We make robot kits for schools and hobbyists and sell them through dealers. The dealers want a small four-wheel drive rover chassis on which users mount their own electronics.

1. Volume is 1,500 kits a year.
2. All four wheels are driven. It turns on the spot on dry indoor floors, does at least 0.4 m/s on 4.5 V, and climbs a 15° ramp fully loaded.
3. It carries 0.3 kg: a controller board, a battery pack and a servo, all supplied by the user. It may be picked up by its upper surface.
4. Users have two-channel motor drivers giving 2 A a channel. Motors must connect without soldering, through plugs that cannot be reversed.
5. The battery pack is 58 x 48 x 16 mm. It rides inside and can be changed without dismantling the chassis.
6. Controller boards are 56.0 or 53.3 mm wide and 1.6 mm thick, with pins 3 mm below. They go in without tools. Places for narrower boards are welcome.
7. A standard servo fits on top: case up to 20.2 x 40.7 mm, 28 mm deep below its ears, ear holes 9.8 x 48.2 mm apart, with a thin rib under each ear.
8. Our accessories must bolt to the top and to the front. Their pattern is a 12.7 mm bore with eight 3.56 mm holes on a 19.56 mm circle. The top also needs four such holes on a 38.1 mm circle.
9. Assembled, it is at most 220 mm long, 200 mm wide and 90 mm high, and weighs at most 0.5 kg without the user's equipment. It passes over a 6 mm cable strip.
10. The user builds it with a screwdriver and a small spanner, without glue, and can take it apart again.
11. We cut flat sheet. We have no moulding tools, and two people pack all our kits.

# The design

I start with the weight. If I use the whole 0.3 kg payload and aim at 0.4 kg for the chassis, the rover weighs 0.7 kg x 9.81 = 6.9 N, or 1.7 N a wheel. A rigid frame on an uneven floor can stand on two diagonal wheels, so I size the structure for 3.4 N at one wheel.

**Turning on the spot**

A steered axle cannot turn on the spot, so I run the two sides at different speeds and let the tyres scrub. With a friction of 0.7, a tyre can pass at most 0.7 x 1.7 = 1.2 N to the floor. At a radius of 32.8 mm that is 0.039 N m.

In a turn on the spot the scrub needs a part of it: half the wheelbase over the wheel's distance from the centre, 66.8 / 101.6 = 0.66, or 0.026 N m a wheel. One motor a side, coupled to both wheels, would have to give 0.052 N m. The common small right-angle gearmotor stalls at 0.078 N m, so it would turn at a third of its speed and get hot, and it would need a belt or gears as well. I use one gearmotor at each wheel, which gives twice the torque that an evenly loaded tyre can use.

On the 15° ramp the rover needs 6.9 x sin 15° = 1.8 N, plus about 0.3 N for rolling. That is 0.017 N m a wheel, below the 0.025 N m that I allow for steady running. Turning on the spot can go above the steady figure, so I count on short turns.

The motor runs free at 140 rpm. On a 65 mm wheel that is 0.48 m/s, and rolling drag takes about 3 % of it.

**Motors outside, battery inside**

The gearbox is 18.8 mm thick. With motors inside side plates 78.6 mm apart, 78.6 - 3.2 - 37.6 = 37.8 mm would remain, too little for the 48 mm pack. I screw the motors to the outer faces instead. Even between the tips of the motor screws 63 mm then stays free.

The motors point towards each other. Each reaches 61.5 mm from its axle, so two need 123 mm; a wheelbase of 133.6 mm leaves 10.6 mm between their rear shafts. The track comes to 153 mm. A track wider than the wheelbase helps a skid-steered rover turn.

The wheel is a stock 65 x 26 mm one with its tyre on, pushed onto the flats of the output shaft. We have no moulds to make one. Its size follows from the cable strip: the lowest points of the frame lie 24.8 mm below the axle, so with 6 mm of clearance a wheel under about 62 mm would fail. The tyre's middle stands 16.2 mm outside the shaft's shoulder. At 3.4 N that is 55 N mm, and side scrub in a turn can add 0.7 x 3.4 x 32.8 = 78 N mm. Together they give about 13 MPa in the flatted acetal shaft, which runs in the plain walls of its case. Acetal yields at about 60 MPa; its fatigue here is to be tested. At the side plate, 37.2 mm from the tyre's middle, the two come to 205 N mm.

**A frame from flat sheet**

We cut sheet, so the frame is two decks, two side plates and an upright plate at the front for accessories, all laser-cut from 3.175 mm ABS. A folded metal tub would need a press brake and insulation under the user's boards. Plates joined by screws would need 14 more screws and nuts where the decks meet the uprights. I cut split tabs on the uprights instead, which snap through slots in the decks.

Each tab has two prongs 1.9 mm thick, and each barb must bend by 0.45 mm to pass its slot. If a prong bent only over the 3.5 mm above the plate's edge, its strain would be 1.5 x 1.9 x 0.45 / 3.475² = 10.6 %. I cut a relief 4 mm deep beside each prong. The springing length becomes 7.5 mm and the strain 2.3 %, at about 13 N. ABS suits this better than acrylic, which is brittle at such notches.

Slots are 0.3 mm wider than the sheet, to take up scatter in thickness and cut. A small wedge under each barb keeps its prong bent by 0.1 mm, which draws plate and deck together. A side plate with its motors should therefore stand upright in the bottom deck while the user fits the rest.

The decks are 36.8 mm apart. The servo hangs 28 - 3.2 = 24.8 mm below the top deck and leaves 12 mm for leads and for plugs 4.5 mm high. The front plate also needs this height, to keep 2.8 mm of material between its hole pattern and the cuts of its tabs.

The pack enters tilted through a 53.3 x 35 mm window in the bottom deck. Once flat, its 58 mm length bridges the 35 mm opening. A releasable cable tie, 2.5 mm wide and 200 mm long, holds it through two spare slots before and behind the window; the loop round the pack takes about 155 mm. Its head lies in the window and the user tucks the tail in beside it, so that the tie hangs only 1.1 mm below the deck. The model has no pack, so it shows the tie closed and laid on the deck round the window, not yet threaded.

Boards snap into two upright clips on the top deck. Screw posts would fit one board each and need a tool. The clips have notches at four heights, the top one for 56 mm boards and the next for 53.3 mm.

**Bought parts and leads**

Four gearmotors, four wheels, eight M3 x 28 screws with nylon-insert nuts, and the cable tie are bought. The screw passes 18.8 mm of gearbox, 3.2 mm of plate and a 4 mm nut, with 2 mm to spare. I avoid thread lock because it can crack ABS. The pan heads stay 1.4 mm clear of the turning rims.

Each motor has a red and a black lead and a keyed two-pole plug rated at 2 A. The leads enter through windows in the side plates, beside the motors' solder tags, and can come up to the board through two ovals in the top deck. The two motors of a side share a driver channel.

**Putting it together**

The user screws two motors to each side plate and threads the cable tie through the bottom deck, then snaps both plates and the front plate into that deck. Next the plugs go inside. The clips snap into the top deck, which is lowered with its left edge about 3° down so that it takes the uprights in turn, and is then pressed home tab by tab. The wheels go on last. To open it, the user squeezes the prongs, which stand 3.2 mm proud of the decks, but only 2.2 mm at the middle tabs, which are shorter for the ramp.

**Check against the brief**

- Volume: met in method. All seven sheet pieces are laser-cut and need no moulds; packing time is to be tested.
- Speed: met, about 0.47 m/s loaded on the level against 0.4, if the driver drops less than 0.6 V; the boards in use must be checked for that.
- Ramp: met on torque, 0.017 against 0.025 N m. At a sharp upper edge middle tabs of full length would touch by about 0.5 mm, so I cut them 1 mm shorter, which leaves 1 - 0.5 = 0.5 mm free. Their barbs are steeper for it and press in harder, and the crest is still to be tested.
- Turning: met on torque, 0.026 N m a wheel with the load spread evenly and 0.052 on two diagonal wheels, against 0.078 at stall. Motor heating in long turns is to be tested, to set a longest turn for the instructions.
- Payload and lifting: met on stress. Even with all 6.9 N on one tab, its two barbs bear at 6.9 / (2 x 0.25 x 3.175) = 4.3 MPa, and ABS yields at about 40. The pull-off force is to be tested.
- Driver: not shown. Two stalled motors draw 2 x 1 A at 4.5 V, a channel's whole 2 A, so any scatter or a higher voltage would exceed it. Before release the kit must ask for a driver that limits its current, or get motors that stall at less.
- Plugs: met on keying, but missed for drivers with one socket a channel. Two plugs share each channel and the chassis brings no splitter, so the driver needs two matching sockets a channel. As many drivers have only one, before release the kit must get a keyed two-into-one lead for each side, rated for 2 A; which connector it needs at the driver has to be worked out from the boards in use. Whether the leads reach every driver board is to be tested.
- Battery: 48 mm passes the 53.3 mm window; the tilt past the leads is to be tested. An untied pack drops out once it has slid (58 - 35) / 2 = 11.5 mm off one edge of the window, so each kit brings the releasable tie, whose slots let the pack slide about 8 mm at most.
- Boards: both widths fit, with over 6 mm above the middle of each clip for the 3 mm pins. I estimate 25 N to press one in, to be tested. A seated board keeps the arms slightly spread, and the lips then overlap it by less than 0.2 mm a side, so its hold is to be tested too.
- Servo and accessory patterns: met, with a 20.5 x 41.5 mm bay and the holes as asked. Motor leads that cross the servo's space must be laid aside before it goes in. A front accessory taller than 36.8 mm needs a spacer, as the decks stand 3.5 mm in front of the plate.
- Size: met, 199 x 179 x 78 mm to the tips of the clips, within 220 x 200 x 90.
- Mass: met at an estimated 400 g of the 500 allowed: motors 117 g, wheels 118 g, the rest sheet and fasteners.
- Cable strip: met, 8.0 mm under the tabs for a 6 mm strip. The bottom deck itself is at 11.2 mm, so the snaps take 3.2 mm of clearance.
- Tools and dismantling: met by layout. Snap life is to be tested: 2.3 % is close to the strain at which ABS yields, and prongs that take a set must be cut thinner.

The model does not have the two-into-one leads yet.

Three more weak spots stay open. There is no suspension, so a wheel can lift on a rough floor. Nothing is sealed. The instructions must therefore ask for smooth, dry floors. The wheels hold by their push fit alone, at an estimated 50 N, which has to be measured after repeated fitting.

design.py (build123d, millimetres) builds the pieces and their assembly, and ends with product, the parts list, where each made piece names the folder of its shop programs. Its other words: bodies: what moves as one, the first standing still; joins: how the copies of a body hold; joints: a tree, each at 0 in the pose drawn; couples: gears, screws, belts and cables; rolls: how it runs on the floor; cables: drawn only; order: each copy with the way it comes from, and how far; show: about six seconds of the product at work; along: threaded on before the wire is fixed; carries: the load of its use; yearly: how many are made in a year; spec: the ratings, loads, sizes and flows of such a product; drives: what moves each axis; tools: tool points with their payload.

FILE: design.py
"""Junior Runt Rover: a snap-together, skid-steered chassis with four gearmotors. The front is -y."""

from math import acos, cos, pi, radians, sin, tan

from build123d import *


INCH = 25.4
MID_LOW = (Align.CENTER, Align.CENTER, Align.MIN)

# Sheet and snap tabs
SHEET = INCH / 8
SHEET_PLAY = 0.3  # takes up the scatter of the sheet's thickness and of the cut
SLOT_WIDTH = SHEET + SHEET_PLAY
SLOT_LENGTH = INCH / 2
TAB_PLAY = 0.1  # along the slot, where the prongs spring
TAB_NECK = SHEET + SHEET_PLAY
TAB_HEIGHT = 6.4
TAB_NOTCH = 6.6
TAB_ROOT, TAB_STEM, TAB_ROOT_ROUND = 4, 1.9, 2  # the springy part of each prong
RELIEF_WIDTH = 1
BARB = 0.5
WEDGE, WEDGE_RISE = 0.25, 0.8  # a ramp under each barb keeps its prong bent by 0.1, so that an upright stands square and tight in one deck
BARB_LAND = 0.7
BARB_LEAD = 0.8

# Decks
DECK_WIDTH = 113
DECK_LENGTH = 174.6
DECK_END_WIDTH = 70.5
DECK_GAP = 36.8
END_SLOT_Y = 82.2
HUB_BORE = INCH / 2  # Actobotics hub pattern: 1/2 inch bore, eight 0.140 inch holes on 0.770 inch
HUB_CIRCLE = 0.77 * INCH
HUB_HOLE = 0.14 * INCH
HUB_HOLES = 8
WIDE_PITCH = 1.5 * INCH * cos(radians(45))  # Actobotics 1.5 inch pattern
OVAL_PITCH, OVAL_LENGTH, OVAL_WIDTH = 53.4, 27, 12.7
SERVO_Y = -46.7
SERVO_BAY = (20.5, 41.5)  # standard-size hobby servo, whose case is up to 20.2 x 40.7
SERVO_PITCH = (9.8, 48.2)
SERVO_HOLE = 2.7
SERVO_KEY_PITCH, SERVO_KEY_WIDTH = 49.4, 1.4
HATCH_Y = 32
HATCH = (53.3, 35)
SPARE_SLOT_PITCH = 64

# Side plates and hub plate
SIDE_PITCH = 78.6
SIDE_LENGTH = 155
SIDE_TAB_PITCH = 66.6
SIDE_TABS = 3
MID_TAB_HEIGHT = TAB_HEIGHT - 1  # at full height the middle tabs would touch the sharp upper edge of a 15 degree ramp by 0.5
WINDOW_FROM, WINDOW_TO = 14.3, 41
WINDOW_HEIGHT = 24
SCREW_HOLE, BOSS_HOLE, JOURNAL_HOLE = 3.4, 4.6, 8
HUB_PLATE_DIA, HUB_PLATE_NECK, HUB_PLATE_BLEND = 30, 20, 3

# Board clips
CLIP_PITCH, CLIP_Y = 40.4, 56.1
CLIP_SLOT, CLIP_BARB, CLIP_RELIEF = 9, 0.4, 2.5  # each prong bends 0.35 under 10 N
CLIP_NOTCH, CLIP_ARCH = 6, 2.8
CLIP_STEM = (CLIP_SLOT - TAB_PLAY - CLIP_NOTCH) / 2
CLIP_FOOT, CLIP_BAR = 21, 6
CLIP_KNEE, CLIP_KNEE_RADIUS = (29.3, 7.6), 7
CLIP_TIP, CLIP_TIP_RADIUS = (29.2, 22.3), 1.3
CLIP_LIP, CLIP_LEAD = 27.2, 17  # half the width between the top lips, and the angle of the ramp down to them
CLIP_HUMP, CLIP_HUMP_TOP, CLIP_HUMP_BLEND = 5.2, 8.3, 2
CLIP_ELBOW = 19.8
# The top notch grips a Raspberry Pi (56 wide), the second an Arduino Uno (53.3), the others narrower boards
CLIP_LEDGES = [(27.9, 19), (26.4, 17.1), (26.9, 15.1), (25.4, 14.9), (26, 12.7), (24.3, 12.5), (24.8, 10.5)]

# TT gearmotor, bought as one unit: z along the output shaft from the mounting face, x toward the motor
CASE_THICK, CASE_HEIGHT, CASE_NOSE, CASE_END, CASE_CORNER = 18.8, 22.4, 11.2, 25.8, 5
CASE_MID = CASE_THICK / 2
CASE_WALL = 1.5
EYE_SIZE, EYE_THICK, EYE_HOLE = 5, 3, 2.5
NECK_END, NECK_DIA, NECK_THICK = 37.1, 22, 17
HOOK_X, HOOK_SIZE = 33.6, (4, 5, 2)
MOUNT_X, MOUNT_PITCH, MOUNT_HOLE = 20.6, 17.5, 3.2
BOSS_DIA, BOSS_HEIGHT = 4, 2  # locates the case in the side plate
JOURNAL_DIA, JOURNAL_HEIGHT = 7.2, 0.8
SHAFT_DIA, SHAFT_FLATS, SHAFT_SEAT, SHAFT_CHAMFER = 5.4, 3.7, 8, 0.5  # TT double-D shaft
SHAFT_SHOULDER = CASE_THICK + 0.6
RUN = 0.1  # play of the gearmotor's plain bearings
CAN_DIA, CAN_FLATS, CAN_END, CAN_WALL = 20, 15, 45.8, 0.6
CAN_LUG_X, CAN_LUG = 41.5, (3, 2, 3)
CAN_DENT_X, CAN_DENT_PITCH, CAN_DENT = 38, 6.8, (3.4, 1.2, 0.3)  # pressed stops for the magnets
CAN_STAKE = (1.6, 0.3, 2.4)  # the rim is staked onto the end cap
CAP_KEY = (1.8, 2.2, CAN_WALL)
CAP_END, CAP_ROUND, CAP_WALL = 50.8, 3, 1.2
BUSH_DIA, BUSH_LENGTH = 6, 2.4
ROTOR_SHAFT, ROTOR_END = 2, 61.5
ARMATURE_DIA, ARMATURE_FROM, ARMATURE_TO, AIR_GAP = 12.6, 30, 42, 0.4
COMMUTATOR_DIA = 4
TAG_X, TAG_Y, TAG_OUT, TAG_WIDTH, TAG_THICK = 47.8, 5.2, 1, 2, 0.4
STRAP_THICK, STRAP_WIDTH, STRAP_BEND = 0.8, 8.4, 4
STRAP_FROM, STRAP_LOOP, STRAP_CORNER, STRAP_RING = 29.4, (8.4, 12.5), 1, 11
STRAP_PIP_X, STRAP_PIP_PITCH, STRAP_PIP_DIA, STRAP_PIP_DEPTH = 31.2, 8.8, 2, 0.3  # round marks in the corners of each loop

# Its gear train: teeth of pinion and wheel, and the wheel's place on z, from the motor to the output
MODULE, PRESSURE_ANGLE, BACKLASH, ADDENDUM, DEDENDUM = 0.5, 20, 0.1, 0.85, 1.25
STAGES = [(8, 26), (9, 35), (16, 28), (14, 30)]
LEVELS = [(12.1, 13.1), (14, CASE_THICK - CASE_WALL - RUN), (4.6, 6.6), (CASE_WALL + RUN, 4.3)]
PIN_X, PIN_DIA, PIN_SUNK = MODULE * sum(STAGES[3]) / 2, 2, 1
CROWN_DIA, CROWN_FACE, CROWN_TIP, CROWN_ROOT = 14.3, 1.1, 0.2, 0.7
PINION_FROM, PINION_TO = 16, 21
GEAR_HUB, GEAR_SLEEVE, GEAR_ROOM = 4, 6.7, 16
THIRD_RATIO = -STAGES[3][1] / STAGES[3][0]
SECOND_RATIO = -STAGES[2][1] / STAGES[2][0] * THIRD_RATIO
CROWN_RATIO = -STAGES[1][1] / STAGES[1][0] * SECOND_RATIO
ROTOR_RATIO = -STAGES[0][1] / STAGES[0][0] * CROWN_RATIO

# Stock 65 mm wheel for the TT shaft, bought with its tyre on. Its rim: z outward from the middle of the tyre
RIM_HALF, FLANGE_R, FLANGE_THICK, LIP_ROUND = 13, 26.3, 1.5, 0.7
FLANGE_Z = RIM_HALF - FLANGE_THICK
BEAD_SEAT_R = 25.5
BARREL_R, DRAFT, CORE_DRAFT = 24.1, 1, 0.6
LEDGE_R, LEDGE_Z, LEDGE_BACK = 22.2, 7.6, 6
SPOKES, SPOKE_FACE, SPOKE_KNEE, SPOKE_TOE = 5, 12.6, (20.3, 11.4), (24.6, 7.9)
SPOKE_TIP_HALF, SPOKE_TAPER, SPOKE_VALLEY, SPOKE_DRAFT = 3.7, 11, 2.8, 2
WEB, ROOT_ROUND = 2, 0.6
DIMPLE_R, DIMPLE_DIA, DIMPLE_Z = 15, 1.1, 11.6
DISH_R, DISH_FLOOR_R, DISH_FLOOR = 9.2, 7.2, 8.4
CENTRE_CAP_R, CENTRE_CAP_TOP = 4.6, 12.4
ARCS, ARC_R, ARC_SPAN, ARC_WIDTH, ARC_HEIGHT, ARC_ROUND = 2, 6.2, 90, 1.5, 1.8, 0.5  # curved ribs beside the centre cap
HUB_DIA, HUB_END = 9.6, -16.2
HUB_PLAY, HUB_LEAD = 0.1, 0.4
CRUSH_GRIP, CRUSH_RIB_DIA, CRUSH_LENGTH = 0.1, 0.8, 3.5  # four ribs deep in the hub bite this much across each pair: a push fit of about 50 N
WEB_BACK = [(DISH_FLOOR_R + WEB / 2, DISH_FLOOR - WEB), (DISH_R + WEB / 2, SPOKE_FACE - WEB),
            (SPOKE_KNEE[0] - WEB / 2, SPOKE_KNEE[1] - WEB), (LEDGE_R - WEB / 4, LEDGE_BACK)]

# Its tyre
TYRE_R, TYRE_HALF, TYRE_CROWN, TYRE_SHOULDER = 32.5, 12.8, 0.8, 1.8
TYRE_WALL, TYRE_BEAD, FLANGE_PLAY = 2.2, 3.6, 0.1
TYRE_STRETCH = 0.55  # the beads are moulded 2 % under the rim and grip it between its flanges
RIDGE_WIDTH, RIDGE_HEIGHT = 1.2, 0.3
DROPS, DROP_ROW, TREAD_DEPTH, TREAD_SHIFT = 20, 5.2, 1, 0.25
DROP = (2.3, -1.7, 15, 4.4, 0.2)  # radius and centre of the round end, lean of the flanks, place and half width of the point
DROP_GROOVE = (3.8, -1.5, 10, 5.4, 1.2)
NOTCHES, NOTCH_ROW, NOTCH_DIA, NOTCH_FLOOR = 30, 10.6, 2.1, 31.2

# Bought small parts
SCREW_DIA, SCREW_LENGTH, SCREW_HEAD, SCREW_HEAD_HEIGHT, SCREW_DOME = 3, 28, 5.6, 2.4, 1.3
NUT_FLATS, NUT_HEX, NUT_HEIGHT, NUT_COLLAR = 5.5, 2.4, 4, 5.2  # nylon-insert nut
PLUG = (5.8, 6.9, 3.9)  # JST PHR-2, 4.5 high with its key
PLUG_PITCH, PLUG_MOUTH, PLUG_KEY, LEAD_DIA = 2, 1.5, (2.4, 4.5, 0.6), 1.3
TIE_WIDTH, TIE_THICK, TIE_HEAD = 2.5, 1.1, (5, 4, 4.5)  # releasable cable tie that holds the user's battery pack
TIE_LOOP, TIE_BEND = (59, 49), 10  # as it lies round the window without a pack

# Places
WHEELBASE = 133.6
AXLE_Z = TYRE_R + RIDGE_HEIGHT
FLOOR_Z = AXLE_Z - DECK_GAP / 2
ROOF_Z = AXLE_Z + DECK_GAP / 2
MOUNT_FACE = (SIDE_PITCH + SHEET) / 2
WHEEL_Z = SHAFT_SHOULDER - HUB_END
CORNERS = {"front left": (-1, -1, 20), "rear left": (-1, 1, 20), "front right": (1, -1, -15), "rear right": (1, 1, 4)}  # side, end, angle of the wheel
PLUG_X, PLUG_Y = {"front left": -4, "rear left": 6, "front right": -24, "rear right": -14}, -34
LEAD_WAYS = {  # each pair of leads, from the side plate's window to its plug
    "front left": [(-29, -25, 36), (-23, -41, 43), (-5, -52, 42), (15, -55, 42), (26, -64, 36), (20, -75, 29), (6, -72, 21), (-3, -56, 17)],
    "rear left": [(-30, 11, 32), (-28, -2, 30), (-16, -8, 29), (6, -2, 30), (20, -7, 30), (28, -22, 25), (25, -44, 20), (13, -52, 17)],
    "front right": [(28, -19, 37), (15, -22, 42), (-4, -37, 42), (-18, -53, 38), (-27, -58, 27), (-25, -50, 18)],
    "rear right": [(30, 11, 34), (27, -6, 36), (22, -24, 31), (16, -38, 30), (6, -52, 28), (-6, -59, 24), (-13, -50, 18)],
}


def snap_tab(slot, barb, wedge, height=TAB_HEIGHT):
    """A barbed tab that stands on y = 0 and catches behind a deck; the wedge bears on the slot's far edge."""
    half = (slot - TAB_PLAY) / 2
    with BuildSketch() as tab:
        Polygon((0, 0), (half, 0), (half, TAB_NECK - WEDGE_RISE), (half + wedge, TAB_NECK), (half + barb, TAB_NECK),
                (half + barb, TAB_NECK + BARB_LAND), (half + barb - BARB_LEAD, height), (0, height), align=None)
        mirror(about=Plane.YZ)
    return tab.sketch


def snap_cuts(slot, notch, stem, root, root_round, relief):
    """The notch that splits a tab into two prongs, their waists, and the relief beside each, so that a thumb can snap them."""
    with BuildSketch() as cuts:
        Rectangle(notch, 2 * TAB_HEIGHT, align=(Align.CENTER, Align.MIN))
        with Locations((0, (TAB_NECK - root) / 2)):
            RectangleRounded(slot - TAB_PLAY - 2 * stem, TAB_NECK + root, root_round)
        with Locations((0, (RELIEF_WIDTH - relief) / 2)), GridLocations(slot - TAB_PLAY + RELIEF_WIDTH, 0, 2, 1):
            SlotOverall(relief + RELIEF_WIDTH, RELIEF_WIDTH, rotation=90)
    return cuts.sketch


def deck_tab_cuts():
    """The cuts of a tab that holds a deck."""
    return snap_cuts(SLOT_LENGTH, TAB_NOTCH, TAB_STEM, TAB_ROOT, TAB_ROOT_ROUND, TAB_ROOT)


def corners(sketch, *points):
    """The corners of a sketch that lie at those points."""
    return [sketch.vertices().sort_by_distance((*point, 0))[0] for point in points]


def hub_pattern():
    with BuildSketch() as pattern:
        Circle(HUB_BORE / 2)
        with PolarLocations(HUB_CIRCLE / 2, HUB_HOLES):
            Circle(HUB_HOLE / 2)
    return pattern.sketch


def deck_blank():
    """What both decks share: the outline, the side plates' slots, and a hub plate station at each end."""
    with BuildSketch() as blank:
        Polygon((DECK_WIDTH / 2, 0), (DECK_WIDTH / 2, SIDE_LENGTH / 2), (DECK_END_WIDTH / 2, DECK_LENGTH / 2),
                (-DECK_END_WIDTH / 2, DECK_LENGTH / 2), (-DECK_WIDTH / 2, SIDE_LENGTH / 2), (-DECK_WIDTH / 2, 0), align=None)
        mirror(about=Plane.XZ)
        with GridLocations(SIDE_PITCH, SIDE_TAB_PITCH, 2, SIDE_TABS):
            Rectangle(SLOT_WIDTH, SLOT_LENGTH, mode=Mode.SUBTRACT)
        with GridLocations(0, 2 * END_SLOT_Y, 1, 2):
            Rectangle(SLOT_LENGTH, SLOT_WIDTH, mode=Mode.SUBTRACT)
        with GridLocations(WIDE_PITCH, 2 * END_SLOT_Y, 2, 2):
            Circle(HUB_HOLE / 2, mode=Mode.SUBTRACT)
    return blank.sketch


def make_top_deck():
    with BuildPart() as deck:
        with BuildSketch():
            add(deck_blank())
            add(hub_pattern(), mode=Mode.SUBTRACT)
            with GridLocations(WIDE_PITCH, WIDE_PITCH, 2, 2):
                Circle(HUB_HOLE / 2, mode=Mode.SUBTRACT)
            with GridLocations(OVAL_PITCH, 0, 2, 1):
                SlotOverall(OVAL_LENGTH, OVAL_WIDTH, rotation=90, mode=Mode.SUBTRACT)
            with Locations((0, CLIP_Y)), GridLocations(CLIP_PITCH, 0, 2, 1):
                Rectangle(SLOT_WIDTH, CLIP_SLOT, mode=Mode.SUBTRACT)
            with Locations((0, SERVO_Y)):
                Rectangle(*SERVO_BAY, mode=Mode.SUBTRACT)
                Rectangle(SERVO_KEY_WIDTH, SERVO_KEY_PITCH, mode=Mode.SUBTRACT)
                with GridLocations(0, SERVO_KEY_PITCH, 1, 2):
                    Circle(SERVO_HOLE / 2, mode=Mode.SUBTRACT)
                with GridLocations(*SERVO_PITCH, 2, 2):
                    Circle(SERVO_HOLE / 2, mode=Mode.SUBTRACT)
        extrude(amount=SHEET)
    return deck.part


def make_bottom_deck():
    with BuildPart() as deck:
        with BuildSketch():
            add(deck_blank())
            with Locations((0, HATCH_Y)):
                Rectangle(*HATCH, mode=Mode.SUBTRACT)
                with GridLocations(0, SPARE_SLOT_PITCH, 1, 2):
                    Rectangle(SLOT_WIDTH, SLOT_LENGTH, mode=Mode.SUBTRACT)
        extrude(amount=SHEET)
    return deck.part


def make_side_plate():
    with BuildPart() as plate:
        with BuildSketch():
            Rectangle(SIDE_LENGTH, DECK_GAP)
            with PolarLocations(0, 2), Locations((0, DECK_GAP / 2)):
                with GridLocations((SIDE_TABS - 1) * SIDE_TAB_PITCH, 0, 2, 1):
                    add(snap_tab(SLOT_LENGTH, BARB, WEDGE))
                add(snap_tab(SLOT_LENGTH, BARB, WEDGE, MID_TAB_HEIGHT))
                with GridLocations(SIDE_TAB_PITCH, 0, SIDE_TABS, 1):
                    add(deck_tab_cuts(), mode=Mode.SUBTRACT)
            with GridLocations(WINDOW_FROM + WINDOW_TO, 0, 2, 1):
                Rectangle(WINDOW_TO - WINDOW_FROM, WINDOW_HEIGHT, mode=Mode.SUBTRACT)
            with GridLocations(WHEELBASE - 2 * MOUNT_X, MOUNT_PITCH, 2, 2):
                Circle(SCREW_HOLE / 2, mode=Mode.SUBTRACT)
            with GridLocations(WHEELBASE - 2 * PIN_X, 0, 2, 1):  # for the gearbox's boss
                Circle(BOSS_HOLE / 2, mode=Mode.SUBTRACT)
            with GridLocations(WHEELBASE, 0, 2, 1):  # for its journal
                Circle(JOURNAL_HOLE / 2, mode=Mode.SUBTRACT)
        extrude(amount=SHEET)
    return plate.part


def make_hub_plate():
    with BuildPart() as plate:
        with BuildSketch() as outline:
            Circle(HUB_PLATE_DIA / 2)
            Rectangle(HUB_PLATE_NECK, DECK_GAP)
            fillet(outline.vertices().filter_by(lambda v: HUB_BORE / 2 < abs(v.Y) < HUB_PLATE_DIA / 2), HUB_PLATE_BLEND)
            add(hub_pattern(), mode=Mode.SUBTRACT)
            with PolarLocations(0, 2), Locations((0, DECK_GAP / 2)):
                add(snap_tab(SLOT_LENGTH, BARB, WEDGE))
                add(deck_tab_cuts(), mode=Mode.SUBTRACT)
        extrude(amount=SHEET)
    return plate.part


def make_board_clip():
    tip_x, tip_y = CLIP_TIP
    lead = radians(CLIP_LEAD)
    outer, inner = (tip_x + CLIP_TIP_RADIUS, tip_y), (tip_x - CLIP_TIP_RADIUS * cos(lead), tip_y + CLIP_TIP_RADIUS * sin(lead))
    lip = (CLIP_LIP, inner[1] - (inner[0] - CLIP_LIP) / tan(lead))
    with BuildPart() as clip:
        with BuildSketch() as outline:
            with BuildLine():
                Line((0, 0), (CLIP_FOOT, 0))
                FilletPolyline((CLIP_FOOT, 0), CLIP_KNEE, outer, radius=CLIP_KNEE_RADIUS)
                ThreePointArc(outer, (tip_x, tip_y + CLIP_TIP_RADIUS), inner)
                Polyline(inner, lip, *CLIP_LEDGES, (CLIP_ELBOW, CLIP_BAR), (CLIP_HUMP, CLIP_BAR))
                mirror(about=Plane.YZ)
                ThreePointArc((CLIP_HUMP, CLIP_BAR), (0, CLIP_HUMP_TOP), (-CLIP_HUMP, CLIP_BAR))
            make_face()
            fillet(corners(outline, (CLIP_HUMP, CLIP_BAR), (-CLIP_HUMP, CLIP_BAR)), CLIP_HUMP_BLEND)
            with Locations(Rot(Z=180)):
                add(snap_tab(CLIP_SLOT, CLIP_BARB, wedge=0))
                add(snap_cuts(CLIP_SLOT, CLIP_NOTCH, CLIP_STEM, CLIP_ARCH, CLIP_ARCH, CLIP_RELIEF), mode=Mode.SUBTRACT)
        extrude(amount=SHEET)
    return clip.part


def flatted(dia, flats):
    """A circle with two flats across y: the TT shaft, and the 130 motor's can."""
    with BuildSketch() as section:
        Circle(dia / 2)
        Rectangle(2 * dia, flats, mode=Mode.INTERSECT)
    return section.sketch


def spoke_star():
    """The outline of the five spokes; their ends lie in the barrel."""
    slope, between = tan(radians(SPOKE_TAPER)), radians(180 / SPOKES)
    end = BEAD_SEAT_R
    valley_r = (SPOKE_TIP_HALF + LEDGE_R * slope) / (sin(between) + slope * cos(between))
    end_half = SPOKE_TIP_HALF - (end - LEDGE_R) * slope
    spoke = [Vector(end, -end_half), Vector(end, end_half), Vector(valley_r * cos(between), valley_r * sin(between))]
    with BuildSketch() as star:
        Polygon(*[corner.rotate(Axis.Z, 360 * k / SPOKES) for k in range(SPOKES) for corner in spoke], align=None)
        fillet(star.vertices().filter_by(lambda v: Vector(v).length < LEDGE_R), SPOKE_VALLEY)
    return star.sketch


def make_wheel_rim():
    lean = tan(radians(DRAFT))
    dish_back, seat_end = DISH_FLOOR - WEB, HUB_END + SHAFT_SEAT
    cap_edge = (CENTRE_CAP_R, CENTRE_CAP_TOP)
    dish_floor = [(DISH_FLOOR_R, DISH_FLOOR), (CENTRE_CAP_R + (CENTRE_CAP_TOP - DISH_FLOOR) * lean, DISH_FLOOR)]
    ledge_face, ledge_back = (BARREL_R - (RIM_HALF - LEDGE_Z) * lean, LEDGE_Z), (BARREL_R - (RIM_HALF + LEDGE_BACK) * lean, LEDGE_BACK)
    hub_root = (HUB_DIA / 2 + (dish_back - HUB_END) * lean, dish_back)
    with BuildPart() as rim:
        # Spokes round a sunken centre
        with BuildSketch(Plane.XZ) as web:
            Polygon((0, dish_back), *WEB_BACK, (SPOKE_TOE[0], LEDGE_BACK), SPOKE_TOE, SPOKE_KNEE, (DISH_R, SPOKE_FACE), *dish_floor, cap_edge, (0, CENTRE_CAP_TOP), align=None)
            fillet(corners(web, (DISH_R, SPOKE_FACE), cap_edge), LIP_ROUND)
            fillet(corners(web, *dish_floor, *WEB_BACK[1:3]), ROOT_ROUND)
        revolve(axis=Axis.Z)
        with BuildSketch(Plane.XY.offset(LEDGE_BACK)):
            add(spoke_star())
        extrude(amount=RIM_HALF - LEDGE_BACK, taper=SPOKE_DRAFT, mode=Mode.INTERSECT)
        with BuildSketch(Plane.XY.offset(DIMPLE_Z)):
            with PolarLocations(DIMPLE_R, SPOKES):
                Circle(DIMPLE_DIA / 2)
        extrude(amount=WEB, mode=Mode.SUBTRACT)
        with BuildSketch(Plane.XY.offset(DISH_FLOOR)):
            with BuildLine(mode=Mode.PRIVATE):
                middle = CenterArc((0, 0), ARC_R, -ARC_SPAN / 2, ARC_SPAN)
            with PolarLocations(0, ARCS):
                SlotArc(middle, ARC_WIDTH)
        extrude(amount=ARC_HEIGHT)
        fillet(rim.edges(Select.LAST).group_by(Axis.Z)[-1], ARC_ROUND)
        # Barrel with its two flanges, and the hub
        with BuildSketch(Plane.XZ) as barrel:
            Polygon((BARREL_R, -RIM_HALF), (FLANGE_R, -RIM_HALF), (FLANGE_R, -FLANGE_Z), (BEAD_SEAT_R, -FLANGE_Z), (BEAD_SEAT_R, FLANGE_Z),
                    (FLANGE_R, FLANGE_Z), (FLANGE_R, RIM_HALF), (BARREL_R, RIM_HALF), ledge_face, (LEDGE_R, LEDGE_Z), (LEDGE_R, LEDGE_BACK), ledge_back, align=None)
            fillet(corners(barrel, *[(r, way * RIM_HALF) for r in (BARREL_R, FLANGE_R) for way in (-1, 1)]), LIP_ROUND)
            fillet(corners(barrel, ledge_face, ledge_back), ROOT_ROUND)
        revolve(axis=Axis.Z)
        with BuildSketch(Plane.XZ) as hub:
            Polygon((0, HUB_END), (HUB_DIA / 2, HUB_END), hub_root, (DISH_FLOOR_R, dish_back), (DISH_FLOOR_R, dish_back + WEB / 2), (0, dish_back + WEB / 2), align=None)
            fillet(corners(hub, hub_root), ROOT_ROUND)
        revolve(axis=Axis.Z)
        # Ribbed seat for the TT double-D shaft, with a lead-in
        with BuildSketch(Plane.XY.offset(HUB_END)):
            add(flatted(SHAFT_DIA + HUB_PLAY, SHAFT_FLATS + HUB_PLAY))
        extrude(amount=SHAFT_SEAT, mode=Mode.SUBTRACT)
        with BuildSketch(Plane.XY.offset(seat_end)):
            with GridLocations(SHAFT_DIA - CRUSH_GRIP + CRUSH_RIB_DIA, 0, 2, 1):
                Circle(CRUSH_RIB_DIA / 2)
            with GridLocations(0, SHAFT_FLATS - CRUSH_GRIP + CRUSH_RIB_DIA, 1, 2):
                Circle(CRUSH_RIB_DIA / 2)
        extrude(amount=-CRUSH_LENGTH)
        with BuildSketch(Plane.XY.offset(HUB_END)):
            add(flatted(SHAFT_DIA + 2 * HUB_LEAD, SHAFT_FLATS + 2 * HUB_LEAD))
        extrude(amount=3 * HUB_LEAD, taper=30, mode=Mode.SUBTRACT)
        with BuildSketch(Plane.XY.offset(seat_end)):  # cores out the hub
            add(flatted(SHAFT_DIA - CRUSH_GRIP - HUB_PLAY, SHAFT_FLATS - CRUSH_GRIP - HUB_PLAY))
        extrude(amount=CENTRE_CAP_TOP - WEB - seat_end, taper=CORE_DRAFT, mode=Mode.SUBTRACT)
    return rim.part


def teardrop(radius, centre, lean, point, half):
    """A drop that points along +x."""
    along, across = cos(radians(lean)), sin(radians(lean))
    left, right = (centre + radius * across, radius * along), (centre + radius * across, -radius * along)
    with BuildSketch() as drop:
        with BuildLine():
            ThreePointArc(left, (centre - radius, 0), right)
            TangentArc(right, (point, -half), tangent=(along, across))
            Line((point, -half), (point, half))
            TangentArc(left, (point, half), tangent=(along, -across))
        make_face()
    return drop.sketch


def planes_round(radius, count, shift=0):
    """Evenly spaced planes that touch a circle about z, the first shifted by that share of a step."""
    return [Rot(Z=360 * (k + shift) / count) * Plane.YZ.offset(radius).location for k in range(count)]


def make_tyre():
    bead_r, lip_r = BEAD_SEAT_R - TYRE_STRETCH, FLANGE_R + FLANGE_PLAY
    edge_r, inside_z = TYRE_R - TYRE_CROWN, TYRE_HALF - TYRE_WALL
    with BuildPart() as tyre:
        with BuildSketch(Plane.XZ) as section:
            with BuildLine():
                Polyline((edge_r, TYRE_HALF), (lip_r, TYRE_HALF), (lip_r, FLANGE_Z), (bead_r, FLANGE_Z), (bead_r, TYRE_HALF - TYRE_BEAD),
                         (lip_r, TYRE_HALF - TYRE_BEAD), (FLANGE_R + TYRE_WALL, inside_z), (edge_r - TYRE_WALL, inside_z))
                mirror(about=Plane.XZ)
                ThreePointArc((edge_r, TYRE_HALF), (TYRE_R, 0), (edge_r, -TYRE_HALF))
                ThreePointArc((edge_r - TYRE_WALL, inside_z), (TYRE_R - TYRE_WALL - RIDGE_HEIGHT, 0), (edge_r - TYRE_WALL, -inside_z))
            make_face()
            fillet(corners(section, (edge_r, TYRE_HALF), (edge_r, -TYRE_HALF)), TYRE_SHOULDER)
            with Locations((TYRE_R + RIDGE_HEIGHT - RIDGE_WIDTH / 2, 0)):
                Circle(RIDGE_WIDTH / 2)
        revolve(axis=Axis.Z)
        # Two rows of drops, each an island in a groove
        with BuildSketch(*planes_round(TYRE_R - TREAD_DEPTH, DROPS, TREAD_SHIFT)):
            with GridLocations(0, 2 * DROP_ROW, 1, 2):
                add(teardrop(*DROP_GROOVE))
                add(teardrop(*DROP), mode=Mode.SUBTRACT)
        extrude(amount=2 * TREAD_DEPTH, mode=Mode.SUBTRACT)
        # Notches along both shoulders
        with BuildSketch(*planes_round(NOTCH_FLOOR, NOTCHES, TREAD_SHIFT)):
            with GridLocations(0, 2 * NOTCH_ROW, 1, 2):
                Circle(NOTCH_DIA / 2)
        extrude(amount=2 * TREAD_DEPTH, mode=Mode.SUBTRACT)
    return tyre.part


def across_motor(x):
    """The plane square to the motor's axis at x."""
    return Plane(origin=(x, 0, CASE_MID), x_dir=(0, 1, 0), z_dir=(1, 0, 0))


def both_flats(apart):
    """Two planes that far apart, one on each flat side of the motor."""
    return [Plane.XY.offset(CASE_MID + way * apart / 2) for way in (-1, 1)]


def gearbox_half(outer):
    """One of the two shells of the gearbox, parted at its middle."""
    with BuildPart() as shell:
        with BuildSketch() as outline:
            with Locations((-CASE_NOSE, 0)):
                Rectangle(CASE_NOSE + CASE_END, CASE_HEIGHT, align=(Align.MIN, Align.CENTER))
            fillet(outline.vertices().group_by(Axis.X)[0], CASE_CORNER)
        extrude(amount=CASE_THICK)
        with BuildSketch(across_motor(CASE_END)):
            add(flatted(NECK_DIA, NECK_THICK))
            add(flatted(CAN_DIA, CAN_FLATS), mode=Mode.SUBTRACT)
        extrude(amount=NECK_END - CASE_END)
        with Locations((HOOK_X, 0, CASE_MID)):
            with Locations((0, 0, (NECK_THICK + HOOK_SIZE[2]) / 2), (0, 0, -(NECK_THICK + HOOK_SIZE[2]) / 2)):
                Box(*HOOK_SIZE)
        with Locations((-CASE_NOSE - EYE_SIZE / 2, 0, CASE_MID)):
            Box(EYE_SIZE, EYE_SIZE, EYE_THICK)
            Cylinder(EYE_HOLE / 2, EYE_THICK, mode=Mode.SUBTRACT)
        with BuildSketch():
            with Locations((PIN_X, 0)):
                Circle(BOSS_DIA / 2)
        extrude(amount=-BOSS_HEIGHT)
        with BuildSketch():
            Circle(JOURNAL_DIA / 2)
        extrude(amount=-JOURNAL_HEIGHT)
        with BuildSketch(Plane.XY.offset(CASE_WALL)):  # room for the gears
            Circle(CASE_HEIGHT / 2 - CASE_WALL)
            with Locations((PIN_X, 0)):
                Circle(GEAR_ROOM / 2)
            with Locations((MOUNT_X, 0)):
                Rectangle(2 * (CASE_END - BUSH_LENGTH - MOUNT_X), MOUNT_PITCH - MOUNT_HOLE - 2 * CASE_WALL)
        extrude(amount=CASE_THICK - 2 * CASE_WALL, mode=Mode.SUBTRACT)
        with BuildSketch(across_motor(CASE_END)):
            Circle(BUSH_DIA / 2)
        extrude(amount=-BUSH_LENGTH, mode=Mode.SUBTRACT)
        with Locations((PIN_X, 0, CASE_MID)):
            Cylinder(PIN_DIA / 2, CASE_THICK - 2 * (CASE_WALL - PIN_SUNK), mode=Mode.SUBTRACT)
        Cylinder((SHAFT_DIA + RUN) / 2, 3 * CASE_THICK, mode=Mode.SUBTRACT)
        with Locations((MOUNT_X, 0)), GridLocations(0, MOUNT_PITCH, 1, 2):
            Cylinder(MOUNT_HOLE / 2, 3 * CASE_THICK, mode=Mode.SUBTRACT)
        split(bisect_by=Plane.XY.offset(CASE_MID), keep=Keep.TOP if outer else Keep.BOTTOM)
    return shell.part


def make_gearbox_case():
    return gearbox_half(outer=False)


def make_gearbox_cover():
    return gearbox_half(outer=True)


def gear(teeth, first):
    """Involute teeth, the first at that angle."""
    pitch_r = MODULE * teeth / 2
    base_r, tip_r, root_r = pitch_r * cos(radians(PRESSURE_ANGLE)), pitch_r + ADDENDUM * MODULE, pitch_r - DEDENDUM * MODULE
    start_r = max(base_r, root_r)

    def involute(r):
        angle = acos(min(base_r / r, 1))
        return tan(angle) - angle

    def flank(r, tooth, side):
        half = (pi * MODULE / 2 - BACKLASH) / (2 * pitch_r) + involute(pitch_r) - involute(r)
        angle = radians(first + 360 * tooth / teeth) + side * half
        return r * cos(angle), r * sin(angle)

    with BuildSketch() as wheel:
        with BuildLine():
            for k in range(teeth):
                for side in (-1, 1):
                    ThreePointArc(*(flank(r, k, side) for r in (start_r, (start_r + tip_r) / 2, tip_r)))
                Line(flank(tip_r, k, -1), flank(tip_r, k, 1))
                radii = sorted({start_r, root_r})
                Polyline(*(flank(r, k, 1) for r in radii[::-1]), *(flank(r, k + 1, -1) for r in radii))
        make_face()
    return wheel.sketch


def make_output_shaft():
    low, high = LEVELS[3]
    with BuildPart() as shaft:
        with Locations((0, 0, -JOURNAL_HEIGHT)):
            Cylinder(SHAFT_DIA / 2, SHAFT_SHOULDER + JOURNAL_HEIGHT, align=MID_LOW)
        with BuildSketch(Plane.XY.offset(SHAFT_SHOULDER)):
            add(flatted(SHAFT_DIA, SHAFT_FLATS))
        extrude(amount=SHAFT_SEAT)
        chamfer(shaft.edges().group_by(Axis.Z)[-1], SHAFT_CHAMFER)
        with BuildSketch(Plane.XY.offset(low)):
            add(gear(STAGES[3][1], 0))
        extrude(amount=high - low)
    return shaft.part


def make_third_gear():
    low, high = LEVELS[2]
    with BuildPart() as cluster:
        with BuildSketch(Plane.XY.offset(low)):
            add(gear(STAGES[2][1], 180))
        extrude(amount=high - low)
        with BuildSketch(Plane.XY.offset(low)):
            add(gear(STAGES[3][0], 180 + 180 / STAGES[3][0]))
        extrude(amount=LEVELS[3][0] - low)
        with Locations((0, 0, high)):
            Cylinder(GEAR_HUB / 2, CASE_MID - RUN - high, align=MID_LOW)
        Cylinder((PIN_DIA + RUN) / 2, CASE_THICK, align=MID_LOW, mode=Mode.SUBTRACT)
    return cluster.part


def make_second_gear():
    low, high = LEVELS[1]
    foot = LEVELS[3][1] + RUN
    with BuildPart() as cluster:
        with BuildSketch(Plane.XY.offset(low)):
            add(gear(STAGES[1][1], 0))
        extrude(amount=high - low)
        with Locations((0, 0, foot)):
            Cylinder(GEAR_SLEEVE / 2, low - foot, align=MID_LOW)
        with BuildSketch(Plane.XY.offset(foot)):
            add(gear(STAGES[2][0], 180 / STAGES[2][0]))
        extrude(amount=LEVELS[2][1] + MODULE - foot)
        Cylinder((SHAFT_DIA + RUN) / 2, CASE_THICK, align=MID_LOW, mode=Mode.SUBTRACT)
    return cluster.part


def make_crown_gear():
    low, high = LEVELS[0]
    pitch_r, tooth_height = MODULE * STAGES[0][1] / 2, 2 * MODULE
    with BuildPart() as cluster:
        with Locations((0, 0, low)):
            Cylinder(CROWN_DIA / 2, high - low, align=MID_LOW)
        with BuildSketch(*planes_round(pitch_r - CROWN_FACE / 2, STAGES[0][1])):
            Polygon((-CROWN_TIP / 2, low - tooth_height), (CROWN_TIP / 2, low - tooth_height), (CROWN_ROOT / 2, low), (-CROWN_ROOT / 2, low), align=None)
        extrude(amount=CROWN_FACE)
        with Locations((0, 0, CASE_MID)):
            Cylinder(GEAR_HUB / 2, low - CASE_MID, align=MID_LOW)
        with BuildSketch(Plane.XY.offset(high)):
            add(gear(STAGES[1][0], 180 + 180 / STAGES[1][0]))
        extrude(amount=LEVELS[1][1] - high)
        Cylinder((PIN_DIA + RUN) / 2, CASE_THICK, align=MID_LOW, mode=Mode.SUBTRACT)
    return cluster.part


def make_gear_pin():
    with BuildPart() as pin:
        with Locations((0, 0, CASE_MID)):
            Cylinder(PIN_DIA / 2, CASE_THICK - 2 * (CASE_WALL - PIN_SUNK))
    return pin.part


def cap_keys():
    """Where the end cap's two keys lie in the can's flats."""
    return [(CAN_END - CAP_KEY[0] / 2, 0, CASE_MID + way * (CAN_FLATS - CAN_WALL) / 2) for way in (-1, 1)]


def make_motor_can():
    with BuildPart() as can:
        with BuildSketch(across_motor(CASE_END)):
            add(flatted(CAN_DIA, CAN_FLATS))
        extrude(amount=CAN_END - CASE_END)
        with Locations((CAN_LUG_X, CAN_DIA / 2, CASE_MID)):
            Box(CAN_LUG[0], 2 * CAN_LUG[1], CAN_LUG[2])
        with BuildSketch(across_motor(CASE_END + CAN_WALL)):
            add(flatted(CAN_DIA - 2 * CAN_WALL, CAN_FLATS - 2 * CAN_WALL))
        extrude(amount=CAN_END - CASE_END, mode=Mode.SUBTRACT)
        with Locations(*cap_keys()):
            Box(*CAP_KEY, mode=Mode.SUBTRACT)
        with Locations((CAN_END, 0, CASE_MID)), GridLocations(0, CAN_DIA, 1, 2):
            Box(2 * CAN_STAKE[0], 2 * CAN_STAKE[1], CAN_STAKE[2], mode=Mode.SUBTRACT)
        with BuildSketch(*both_flats(CAN_FLATS)):
            with Locations((CAN_DENT_X, 0)), GridLocations(0, CAN_DENT_PITCH, 1, 2):
                SlotOverall(*CAN_DENT[:2])
        extrude(amount=CAN_DENT[2], both=True, mode=Mode.SUBTRACT)
        with BuildSketch(across_motor(ARMATURE_FROM)):  # the two magnets
            add(flatted(CAN_DIA - CAN_WALL, ARMATURE_DIA - CAN_WALL))
            Circle(ARMATURE_DIA / 2 + AIR_GAP, mode=Mode.SUBTRACT)
        extrude(amount=ARMATURE_TO - ARMATURE_FROM)
        with BuildSketch(across_motor(CASE_END)):
            Circle(BUSH_DIA / 2)
        extrude(amount=-BUSH_LENGTH)
        with BuildSketch(across_motor(0)):
            Circle((ROTOR_SHAFT + RUN) / 2)
        extrude(amount=CAN_END, mode=Mode.SUBTRACT)
    return can.part


def brush_outline():
    """A solder tag that runs on, inside the end cap, as a brush on the commutator."""
    touch = (COMMUTATOR_DIA + TAG_THICK + RUN) / 2
    with BuildSketch() as strip:
        path = [(TAG_Y, -CASE_MID - TAG_OUT), (TAG_Y, -CAN_FLATS / 2 + 2 * CAP_WALL), (touch, -COMMUTATOR_DIA / 2), (touch, COMMUTATOR_DIA / 2)]
        Polygon(*[(y + TAG_THICK / 2, z) for y, z in path], *[(y - TAG_THICK / 2, z) for y, z in path[::-1]], align=None)
        mirror(about=Plane.YZ)
    return strip.sketch


def make_motor_cap():
    with BuildPart() as cap:
        with BuildSketch(across_motor(CAN_END)):
            add(flatted(CAN_DIA, CAN_FLATS))
        extrude(amount=CAP_END - CAN_END)
        fillet(cap.faces().sort_by(Axis.X)[-1].edges(), CAP_ROUND)
        with BuildSketch(across_motor(CAP_END)):
            Circle(BUSH_DIA / 2)
        extrude(amount=BUSH_LENGTH)
        with Locations(*cap_keys()):
            Box(*CAP_KEY)
        with BuildSketch(across_motor(CAN_END)):
            add(flatted(CAN_DIA - 4 * CAP_WALL, CAN_FLATS - 4 * CAP_WALL))
        extrude(amount=CAP_END - CAP_WALL - CAN_END, mode=Mode.SUBTRACT)
        with BuildSketch(across_motor(TAG_X)):
            add(brush_outline())
        extrude(amount=TAG_WIDTH / 2, both=True, mode=Mode.SUBTRACT)
        with BuildSketch(across_motor(CAN_END)):
            Circle((ROTOR_SHAFT + RUN) / 2)
        extrude(amount=ROTOR_END, mode=Mode.SUBTRACT)
    return cap.part


def make_motor_terminal():
    with BuildPart() as terminal:
        with BuildSketch(Plane.YZ):
            add(brush_outline())
            split(bisect_by=Plane.YZ)
        extrude(amount=TAG_WIDTH / 2, both=True)
    return terminal.part


def make_motor_rotor():
    """Along x, on the origin."""
    with BuildPart() as rotor:
        with BuildSketch(Plane.YZ.offset(PINION_FROM)):
            add(gear(STAGES[0][0], 90 + 180 / STAGES[0][0]))
        extrude(amount=PINION_TO - PINION_FROM)
        for dia, start, end in ((ROTOR_SHAFT, PINION_TO, ROTOR_END), (ARMATURE_DIA, ARMATURE_FROM, ARMATURE_TO),
                                (COMMUTATOR_DIA, CASE_END + CAN_WALL + RUN, CAP_END - CAP_WALL - RUN)):
            with BuildSketch(Plane.YZ.offset(start)):
                Circle(dia / 2)
            extrude(amount=end - start)
    return rotor.part


def make_motor_strap():
    outer = NECK_THICK / 2 + STRAP_THICK
    with BuildPart() as strap:
        with BuildSketch(Plane.XZ):
            with Locations((CAP_END + STRAP_THICK - CASE_END, CASE_MID)):
                RectangleRounded(2 * CASE_END, 2 * outer, STRAP_BEND + STRAP_THICK)
                RectangleRounded(2 * (CASE_END - STRAP_THICK), NECK_THICK, STRAP_BEND, mode=Mode.SUBTRACT)
        extrude(amount=STRAP_LOOP[1] / 2, both=True)
        with BuildSketch():
            with Locations((STRAP_FROM, 0)):
                RectangleRounded(*STRAP_LOOP, STRAP_CORNER, align=(Align.MIN, Align.CENTER))
            with Locations((HOOK_X, 0)):
                Rectangle(ROTOR_END, STRAP_WIDTH, align=(Align.MIN, Align.CENTER))
                Rectangle(*HOOK_SIZE[:2], mode=Mode.SUBTRACT)
        extrude(amount=CASE_THICK, mode=Mode.INTERSECT)
        with BuildSketch(*both_flats(2 * outer)):
            with Locations((STRAP_PIP_X, 0)), GridLocations(0, STRAP_PIP_PITCH, 1, 2):
                Circle(STRAP_PIP_DIA / 2)
        extrude(amount=STRAP_PIP_DEPTH, both=True, mode=Mode.SUBTRACT)
        with BuildSketch(across_motor(CAP_END)):
            Circle(STRAP_RING / 2)
        extrude(amount=2 * STRAP_THICK)
        with BuildSketch(across_motor(CAP_END)):
            Circle(BUSH_DIA / 2)
        extrude(amount=BUSH_LENGTH, mode=Mode.SUBTRACT)
    return strap.part


def make_motor_screw():
    with BuildPart() as screw:
        Cylinder(SCREW_HEAD / 2, SCREW_HEAD_HEIGHT, align=MID_LOW)
        fillet(screw.edges().sort_by(Axis.Z)[-1], SCREW_DOME)
        with BuildSketch():
            Circle(SCREW_DIA / 2)
        extrude(amount=-SCREW_LENGTH)
        with BuildSketch(Plane.XY.offset(SCREW_HEAD_HEIGHT)):
            with PolarLocations(0, 2, angular_range=180):
                Rectangle(SCREW_DIA, SCREW_DIA / 4)
        extrude(amount=-SCREW_HEAD_HEIGHT / 2, mode=Mode.SUBTRACT)
    return screw.part


def make_motor_nut():
    with BuildPart() as nut:
        with BuildSketch():
            RegularPolygon(NUT_FLATS / 2, 6, major_radius=False)
        extrude(amount=NUT_HEX)
        Cylinder(NUT_COLLAR / 2, NUT_HEIGHT, align=MID_LOW)
        fillet(nut.edges().sort_by(Axis.Z)[-1], (NUT_HEIGHT - NUT_HEX) / 4)
        Cylinder(SCREW_DIA / 2, NUT_HEIGHT, align=MID_LOW, mode=Mode.SUBTRACT)
    return nut.part


def make_motor_plug():
    with BuildPart() as plug:
        Box(*PLUG, align=MID_LOW)
        with Locations((0, (PLUG[1] - PLUG_KEY[1]) / 2, PLUG[2])):
            Box(*PLUG_KEY, align=MID_LOW)
        with Locations((0, -PLUG[1] / 2, PLUG[2] / 2)), GridLocations(PLUG_PITCH, 0, 2, 1):
            Box(PLUG_MOUTH, PLUG[1], PLUG_MOUTH, mode=Mode.SUBTRACT)
    return plug.part


def make_battery_tie():
    """Closed and standing on its edge, not yet threaded through the spare slots."""
    with BuildPart() as tie:
        with BuildSketch():
            RectangleRounded(*TIE_LOOP, TIE_BEND)
            RectangleRounded(TIE_LOOP[0] - 2 * TIE_THICK, TIE_LOOP[1] - 2 * TIE_THICK, TIE_BEND - TIE_THICK, mode=Mode.SUBTRACT)
        extrude(amount=TIE_WIDTH)
        with Locations((0, (TIE_LOOP[1] - TIE_THICK) / 2, 0)):
            Box(*TIE_HEAD, align=MID_LOW)
    return tie.part


def upright(x, y, z):
    """Stands a flat piece lengthwise, centred on x."""
    return Plane(origin=(x - SHEET / 2, y, z), x_dir=(0, 1, 0), z_dir=(1, 0, 0)).location

MOTORS = [Plane(origin=(side * MOUNT_FACE, end * WHEELBASE / 2, AXLE_Z), x_dir=(0, -end, 0), z_dir=(side, 0, 0)).location for side, end, _ in CORNERS.values()]
TURNED = [(motor, angle) for motor, (_, _, angle) in zip(MOTORS, CORNERS.values())]
MOUNTS = [motor * Pos(MOUNT_X, way * MOUNT_PITCH / 2) for motor in MOTORS for way in (-1, 1)]

if __name__ == "__main__":
    top_deck, bottom_deck, side_plate, hub_plate, board_clip = make_top_deck(), make_bottom_deck(), make_side_plate(), make_hub_plate(), make_board_clip()
    rim, tyre = make_wheel_rim(), make_tyre()
    case, cover, pin, shaft = make_gearbox_case(), make_gearbox_cover(), make_gear_pin(), make_output_shaft()
    third_gear, second_gear, crown_gear, rotor = make_third_gear(), make_second_gear(), make_crown_gear(), make_motor_rotor()
    can, cap, terminal, strap = make_motor_can(), make_motor_cap(), make_motor_terminal(), make_motor_strap()
    screw, nut, plug, tie = make_motor_screw(), make_motor_nut(), make_motor_plug(), make_battery_tie()
    assembly = Compound(children=[
        Location((0, 0, FLOOR_Z - SHEET)) * bottom_deck,  # Bottom deck-1
        Location((0, 0, ROOF_Z)) * top_deck,  # Top deck-1
        *[upright(side * SIDE_PITCH / 2, 0, AXLE_Z) * side_plate for side in (-1, 1)],  # Side plate
        Location((0, -END_SLOT_Y + SHEET / 2, AXLE_Z), (90, 0, 0)) * hub_plate,  # Hub plate-1
        *[upright(side * CLIP_PITCH / 2, CLIP_Y, ROOF_Z + SHEET) * board_clip for side in (-1, 1)],  # Board clip
        *[motor * Location((0, 0, WHEEL_Z), (0, 0, angle)) * rim for motor, angle in TURNED],  # Wheel rim
        *[motor * Location((0, 0, WHEEL_Z), (0, 0, angle)) * tyre for motor, angle in TURNED],  # Tyre
        *[motor * case for motor in MOTORS],  # Gearbox case
        *[motor * cover for motor in MOTORS],  # Gearbox cover
        *[motor * Pos(PIN_X, 0) * pin for motor in MOTORS],  # Gear pin
        *[motor * Rot(Z=angle) * shaft for motor, angle in TURNED],  # Output shaft
        *[motor * Pos(PIN_X, 0) * Rot(Z=angle * THIRD_RATIO) * third_gear for motor, angle in TURNED],  # Third gear
        *[motor * Rot(Z=angle * SECOND_RATIO) * second_gear for motor, angle in TURNED],  # Second gear
        *[motor * Pos(PIN_X, 0) * Rot(Z=angle * CROWN_RATIO) * crown_gear for motor, angle in TURNED],  # Crown gear
        *[motor * Pos(0, 0, CASE_MID) * Rot(X=angle * ROTOR_RATIO) * rotor for motor, angle in TURNED],  # Motor rotor
        *[motor * can for motor in MOTORS],  # Motor can
        *[motor * cap for motor in MOTORS],  # Motor cap
        *[motor * Location((TAG_X, 0, CASE_MID), (0, 0, turn)) * terminal for motor in MOTORS for turn in (0, 180)],  # Motor terminal
        *[motor * strap for motor in MOTORS],  # Motor strap
        *[mount * Pos(0, 0, CASE_THICK) * screw for mount in MOUNTS],  # Motor screw
        *[mount * Location((0, 0, -SHEET), (180, 0, 0)) * nut for mount in MOUNTS],  # Motor nut
        *[Pos(x, PLUG_Y, FLOOR_Z) * plug for x in PLUG_X.values()],  # Motor plug
        Location((0, HATCH_Y, FLOOR_Z)) * tie,  # Battery tie-1
    ])

GEARMOTOR = "TT gear motor, brushed DC 4.5 V 1 A, 140 rpm, 0.078 N m at stall, with 48:1 gearbox"
GEARMOTOR_PARTS = {
    "Gearbox case": ("ABS", "black plastic", 3.6), "Gearbox cover": ("ABS", "black plastic", 3.5), "Gear pin": ("steel", "steel", 0.4),
    "Output shaft": ("acetal (POM)", "white plastic", 1.3), "Third gear": ("acetal (POM)", "white plastic", 0.6),
    "Second gear": ("acetal (POM)", "white plastic", 1.1), "Crown gear": ("acetal (POM)", "white plastic", 0.4),
    "Motor rotor": ("steel", "steel", 7), "Motor can": ("steel", "zinc steel", 9.5), "Motor cap": ("PA6", "black plastic", 1),
    "Motor terminal": ("brass", "brass", 0.1), "Motor strap": ("PVC", "clear", 0.6),
}
WHEEL = "65 x 26 mm push-fit wheel with rubber tyre, for the TT double-D shaft"
PAYLOAD_KG = 0.3
NUMBERS = dict(zip(CORNERS, range(1, 5)))


def on_motor(corner, x, y, z):
    """A point of that corner's gearmotor, in the rover's frame."""
    return [round(v, 3) for v in (MOTORS[NUMBERS[corner] - 1] * Pos(x, y, z)).position]


def drive_joints(corner):
    side, end, _ = CORNERS[corner]
    hinges = [("wheel", (0, 0, WHEEL_Z), [1, 0, 0]), ("third gear", (PIN_X, 0, LEVELS[2][0]), [1, 0, 0]), ("second gear", (0, 0, LEVELS[1][0]), [1, 0, 0]),
              ("crown gear", (PIN_X, 0, LEVELS[0][0]), [1, 0, 0]), ("rotor", (ARMATURE_FROM, 0, CASE_MID), [0, -end * side, 0])]
    return [{"name": f"{corner} {name}", "type": "hinge", "on": "chassis", "moves": f"{corner} {name}", "at": on_motor(corner, *at), "axis": axis} for name, at, axis in hinges]


def drive_couples(corner):
    n = NUMBERS[corner]
    train = [("wheel", "Output shaft"), ("third gear", "Third gear"), ("second gear", "Second gear"), ("crown gear", "Crown gear"), ("rotor", "Motor rotor")]
    return [{"follows": f"{corner} {fast}", "drive": f"{corner} {slow}", "ratio": -wheel / pinion, "between": [f"{fast_piece}-{n}", f"{slow_piece}-{n}"], "unit": True}
            for (slow, slow_piece), (fast, fast_piece), (pinion, wheel) in zip(train, train[1:], STAGES[::-1])]


def gearmotor_copies(n):
    return [f"{piece}-{n}" for piece in GEARMOTOR_PARTS if piece != "Motor terminal"] + [f"Motor terminal-{2 * n - 1}", f"Motor terminal-{2 * n}"]


def lead(corner, way, finish):
    """One of a motor's two leads, from its solder tag to its pole of the plug; red is on the same tag of every motor."""
    side = CORNERS[corner][0]
    tag = Vector(on_motor(corner, TAG_X, way * TAG_Y, -TAG_OUT))
    mouth = Vector(PLUG_X[corner], PLUG_Y - PLUG[1] / 2, FLOOR_Z + PLUG[2] / 2)
    middle = [tag, *map(Vector, LEAD_WAYS[corner]), mouth]
    headings = [(b - a).normalized() for a, b in zip(middle, middle[2:])] + [Vector(0, 1, 0)]
    through = [(tag, Vector(-side, 0, 0))]
    through += [(point + heading.cross(Vector(0, 0, way)).normalized() * PLUG_PITCH / 2, heading) for point, heading in zip(middle[1:], headings)]
    return {"d": LEAD_DIA, "finish": finish, "through": [["chassis", [round(v, 2) for v in point], [round(v, 2) for v in heading]] for point, heading in through]}


def side_unit(plate, side):
    """A side plate with its two gearmotors screwed on."""
    motors = (2 * plate - 1, 2 * plate)
    screws = range(4 * plate - 3, 4 * plate + 1)
    return [{"put": [f"Side plate-{plate}"]},
            *[{"put": gearmotor_copies(n), "from": [side, 0, 0], "travel": 15} for n in motors],
            {"put": [f"Motor screw-{k}" for k in screws], "from": [side, 0, 0], "travel": 40},
            {"put": [f"Motor nut-{k}" for k in screws], "from": [-side, 0, 0], "travel": 15}]


product = {
    "name": "Junior Runt Rover, four-wheel drive robot chassis",
    "yearly": 1500,
    "pieces": {
        "Bottom deck": {"folder": "bottom_deck", "material": "ABS", "finish": "#2f2f31 plastic"},
        "Top deck": {"folder": "top_deck", "material": "ABS", "finish": "#2f2f31 plastic"},
        "Side plate": {"folder": "side_plate", "material": "ABS", "finish": "#2f2f31 plastic"},
        "Hub plate": {"folder": "hub_plate", "material": "ABS", "finish": "#2f2f31 plastic"},
        "Board clip": {"folder": "board_clip", "material": "ABS", "finish": "#2f2f31 plastic"},
        "Wheel rim": {"bought": WHEEL, "material": "ABS", "finish": "#3e3f43 plastic", "grams": 11.5},
        "Tyre": {"bought": WHEEL, "material": "rubber NR", "finish": "black rubber", "grams": 18},
        **{piece: {"bought": GEARMOTOR, "material": material, "finish": finish, "grams": grams} for piece, (material, finish, grams) in GEARMOTOR_PARTS.items()},
        "Motor screw": {"bought": "ISO7045 M3x28"},  # this length is sold under DIN 7985, with the same head
        "Motor nut": {"bought": "ISO10511 M3"},  # locked by its insert, as thread lock would crack the ABS
        "Motor plug": {"bought": "JST PHR-2 keyed plug, 2 poles, 2 A", "material": "PA6", "finish": "black plastic", "grams": 0.2},
        "Battery tie": {"bought": "releasable cable tie, 2.5 x 200 mm", "material": "PA6", "finish": "black plastic", "grams": 0.7},
    },
    "bodies": {"chassis": [],
               **{f"{corner} wheel": [f"Output shaft-{n}", f"Wheel rim-{n}", f"Tyre-{n}"] for corner, n in NUMBERS.items()},
               **{f"{corner} {body}": [f"{piece}-{n}"] for corner, n in NUMBERS.items()
                  for body, piece in (("third gear", "Third gear"), ("second gear", "Second gear"), ("crown gear", "Crown gear"), ("rotor", "Motor rotor"))}},
    # Each tyre holds on its rim by its own stretch, between the flanges; each plug hangs on its leads and lies on the deck
    "joins": [*[[upright_piece, deck, "snap"] for upright_piece in ("Side plate-1", "Side plate-2", "Hub plate-1") for deck in ("Bottom deck-1", "Top deck-1")],
              *[[f"Board clip-{n}", "Top deck-1", "snap"] for n in (1, 2)],
              *[[f"Wheel rim-{n}", f"Output shaft-{n}", "press"] for n in NUMBERS.values()],
              *[[f"Motor plug-{n}", "Bottom deck-1", "rests"] for n in NUMBERS.values()],
              ["Battery tie-1", "Bottom deck-1", "rests"]],
    "joints": [joint for corner in CORNERS for joint in drive_joints(corner)],
    "couples": [couple for corner in CORNERS for couple in drive_couples(corner)],
    # Peak is the stall torque and speed the free speed; a third of stall is taken for steady running
    "drives": [{"joint": f"{corner} wheel", "by": [f"Gearbox case-{n}", f"Output shaft-{n}"], "rated": 0.025, "peak": 0.078, "speed": 840, "brake": False} for corner, n in NUMBERS.items()],
    "rolls": {"along": [0, -1, 0], "wheels": [[f"{corner} wheel", f"Tyre-{n}"] for corner, n in NUMBERS.items()]},
    "tools": [{"on": "Top deck-1", "at": [0, HUB_CIRCLE, ROOF_Z + SHEET], "payload_kg": PAYLOAD_KG}],
    # Supply: one rail of 4.5 V (3 to 6), 4 A at stall, from the user's battery and H-bridges; the kit has no board, battery, sensor or brake.
    # Each of the four motors takes 1 A at stall through its own red and black lead (24 AWG) and its own keyed 2 A plug.
    # All four are wired alike, so the two of a side turn the same way in parallel on one H-bridge channel (2 A).
    # The sides face apart: the two channels take opposite signs to run straight, and the same sign to turn on the spot.
    "cables": [lead(corner, way, finish) for corner in CORNERS for way, finish in ((1, "#c8323c plastic"), (-1, "black plastic"))],
    "order": [{"group": "left side", "steps": side_unit(1, -1)},
              {"group": "right side", "steps": side_unit(2, 1)},
              {"group": "top", "steps": [{"put": ["Top deck-1"]}, {"put": ["Board clip-1", "Board clip-2"], "from": [0, 0, 1], "travel": 15}]},
              {"put": ["Bottom deck-1"]},
              {"put": ["Battery tie-1"], "from": [0, 0, 1], "travel": 20},  # the user threads it through the spare slots here; it is drawn laid on the deck
              {"put": ["@left side"], "from": [0, 0, 1], "travel": 20},
              {"put": ["@right side"], "from": [0, 0, 1], "travel": 20},
              {"put": ["Hub plate-1"], "from": [0, 0, 1], "travel": 20},
              # The plugs come crimped on the motors' leads, and go in through the side plates' windows
              {"put": [f"Motor plug-{n}" for n in NUMBERS.values()], "from": [0, 0, 1], "travel": 50},
              # The uprights stand square on their wedges. Lowered with its left edge 3 degrees down, the deck takes the tips of the left plate, the hub
              # plate and the right plate in turn, each guided by the other arm; it then rests on the barbs' ramps, and is pressed home tab by tab
              {"put": ["@top"], "from": [0, 0, 1], "travel": 20},
              *[{"put": [f"Wheel rim-{n}", f"Tyre-{n}"], "from": [CORNERS[corner][0], 0, 0], "travel": 20} for corner, n in NUMBERS.items()]],
    "show": [{"move": {"roll": 250}, "seconds": 2}, {"move": {"roll": -100}, "seconds": 2.5}, {"move": {"roll": 0}, "seconds": 1.5}],
    "carries": [{"on": ["Top deck-1"], "newtons": PAYLOAD_KG * 9.81}],
    "spec": {"grams": 400, "volts": 4.5},  # the mass is an estimate
}
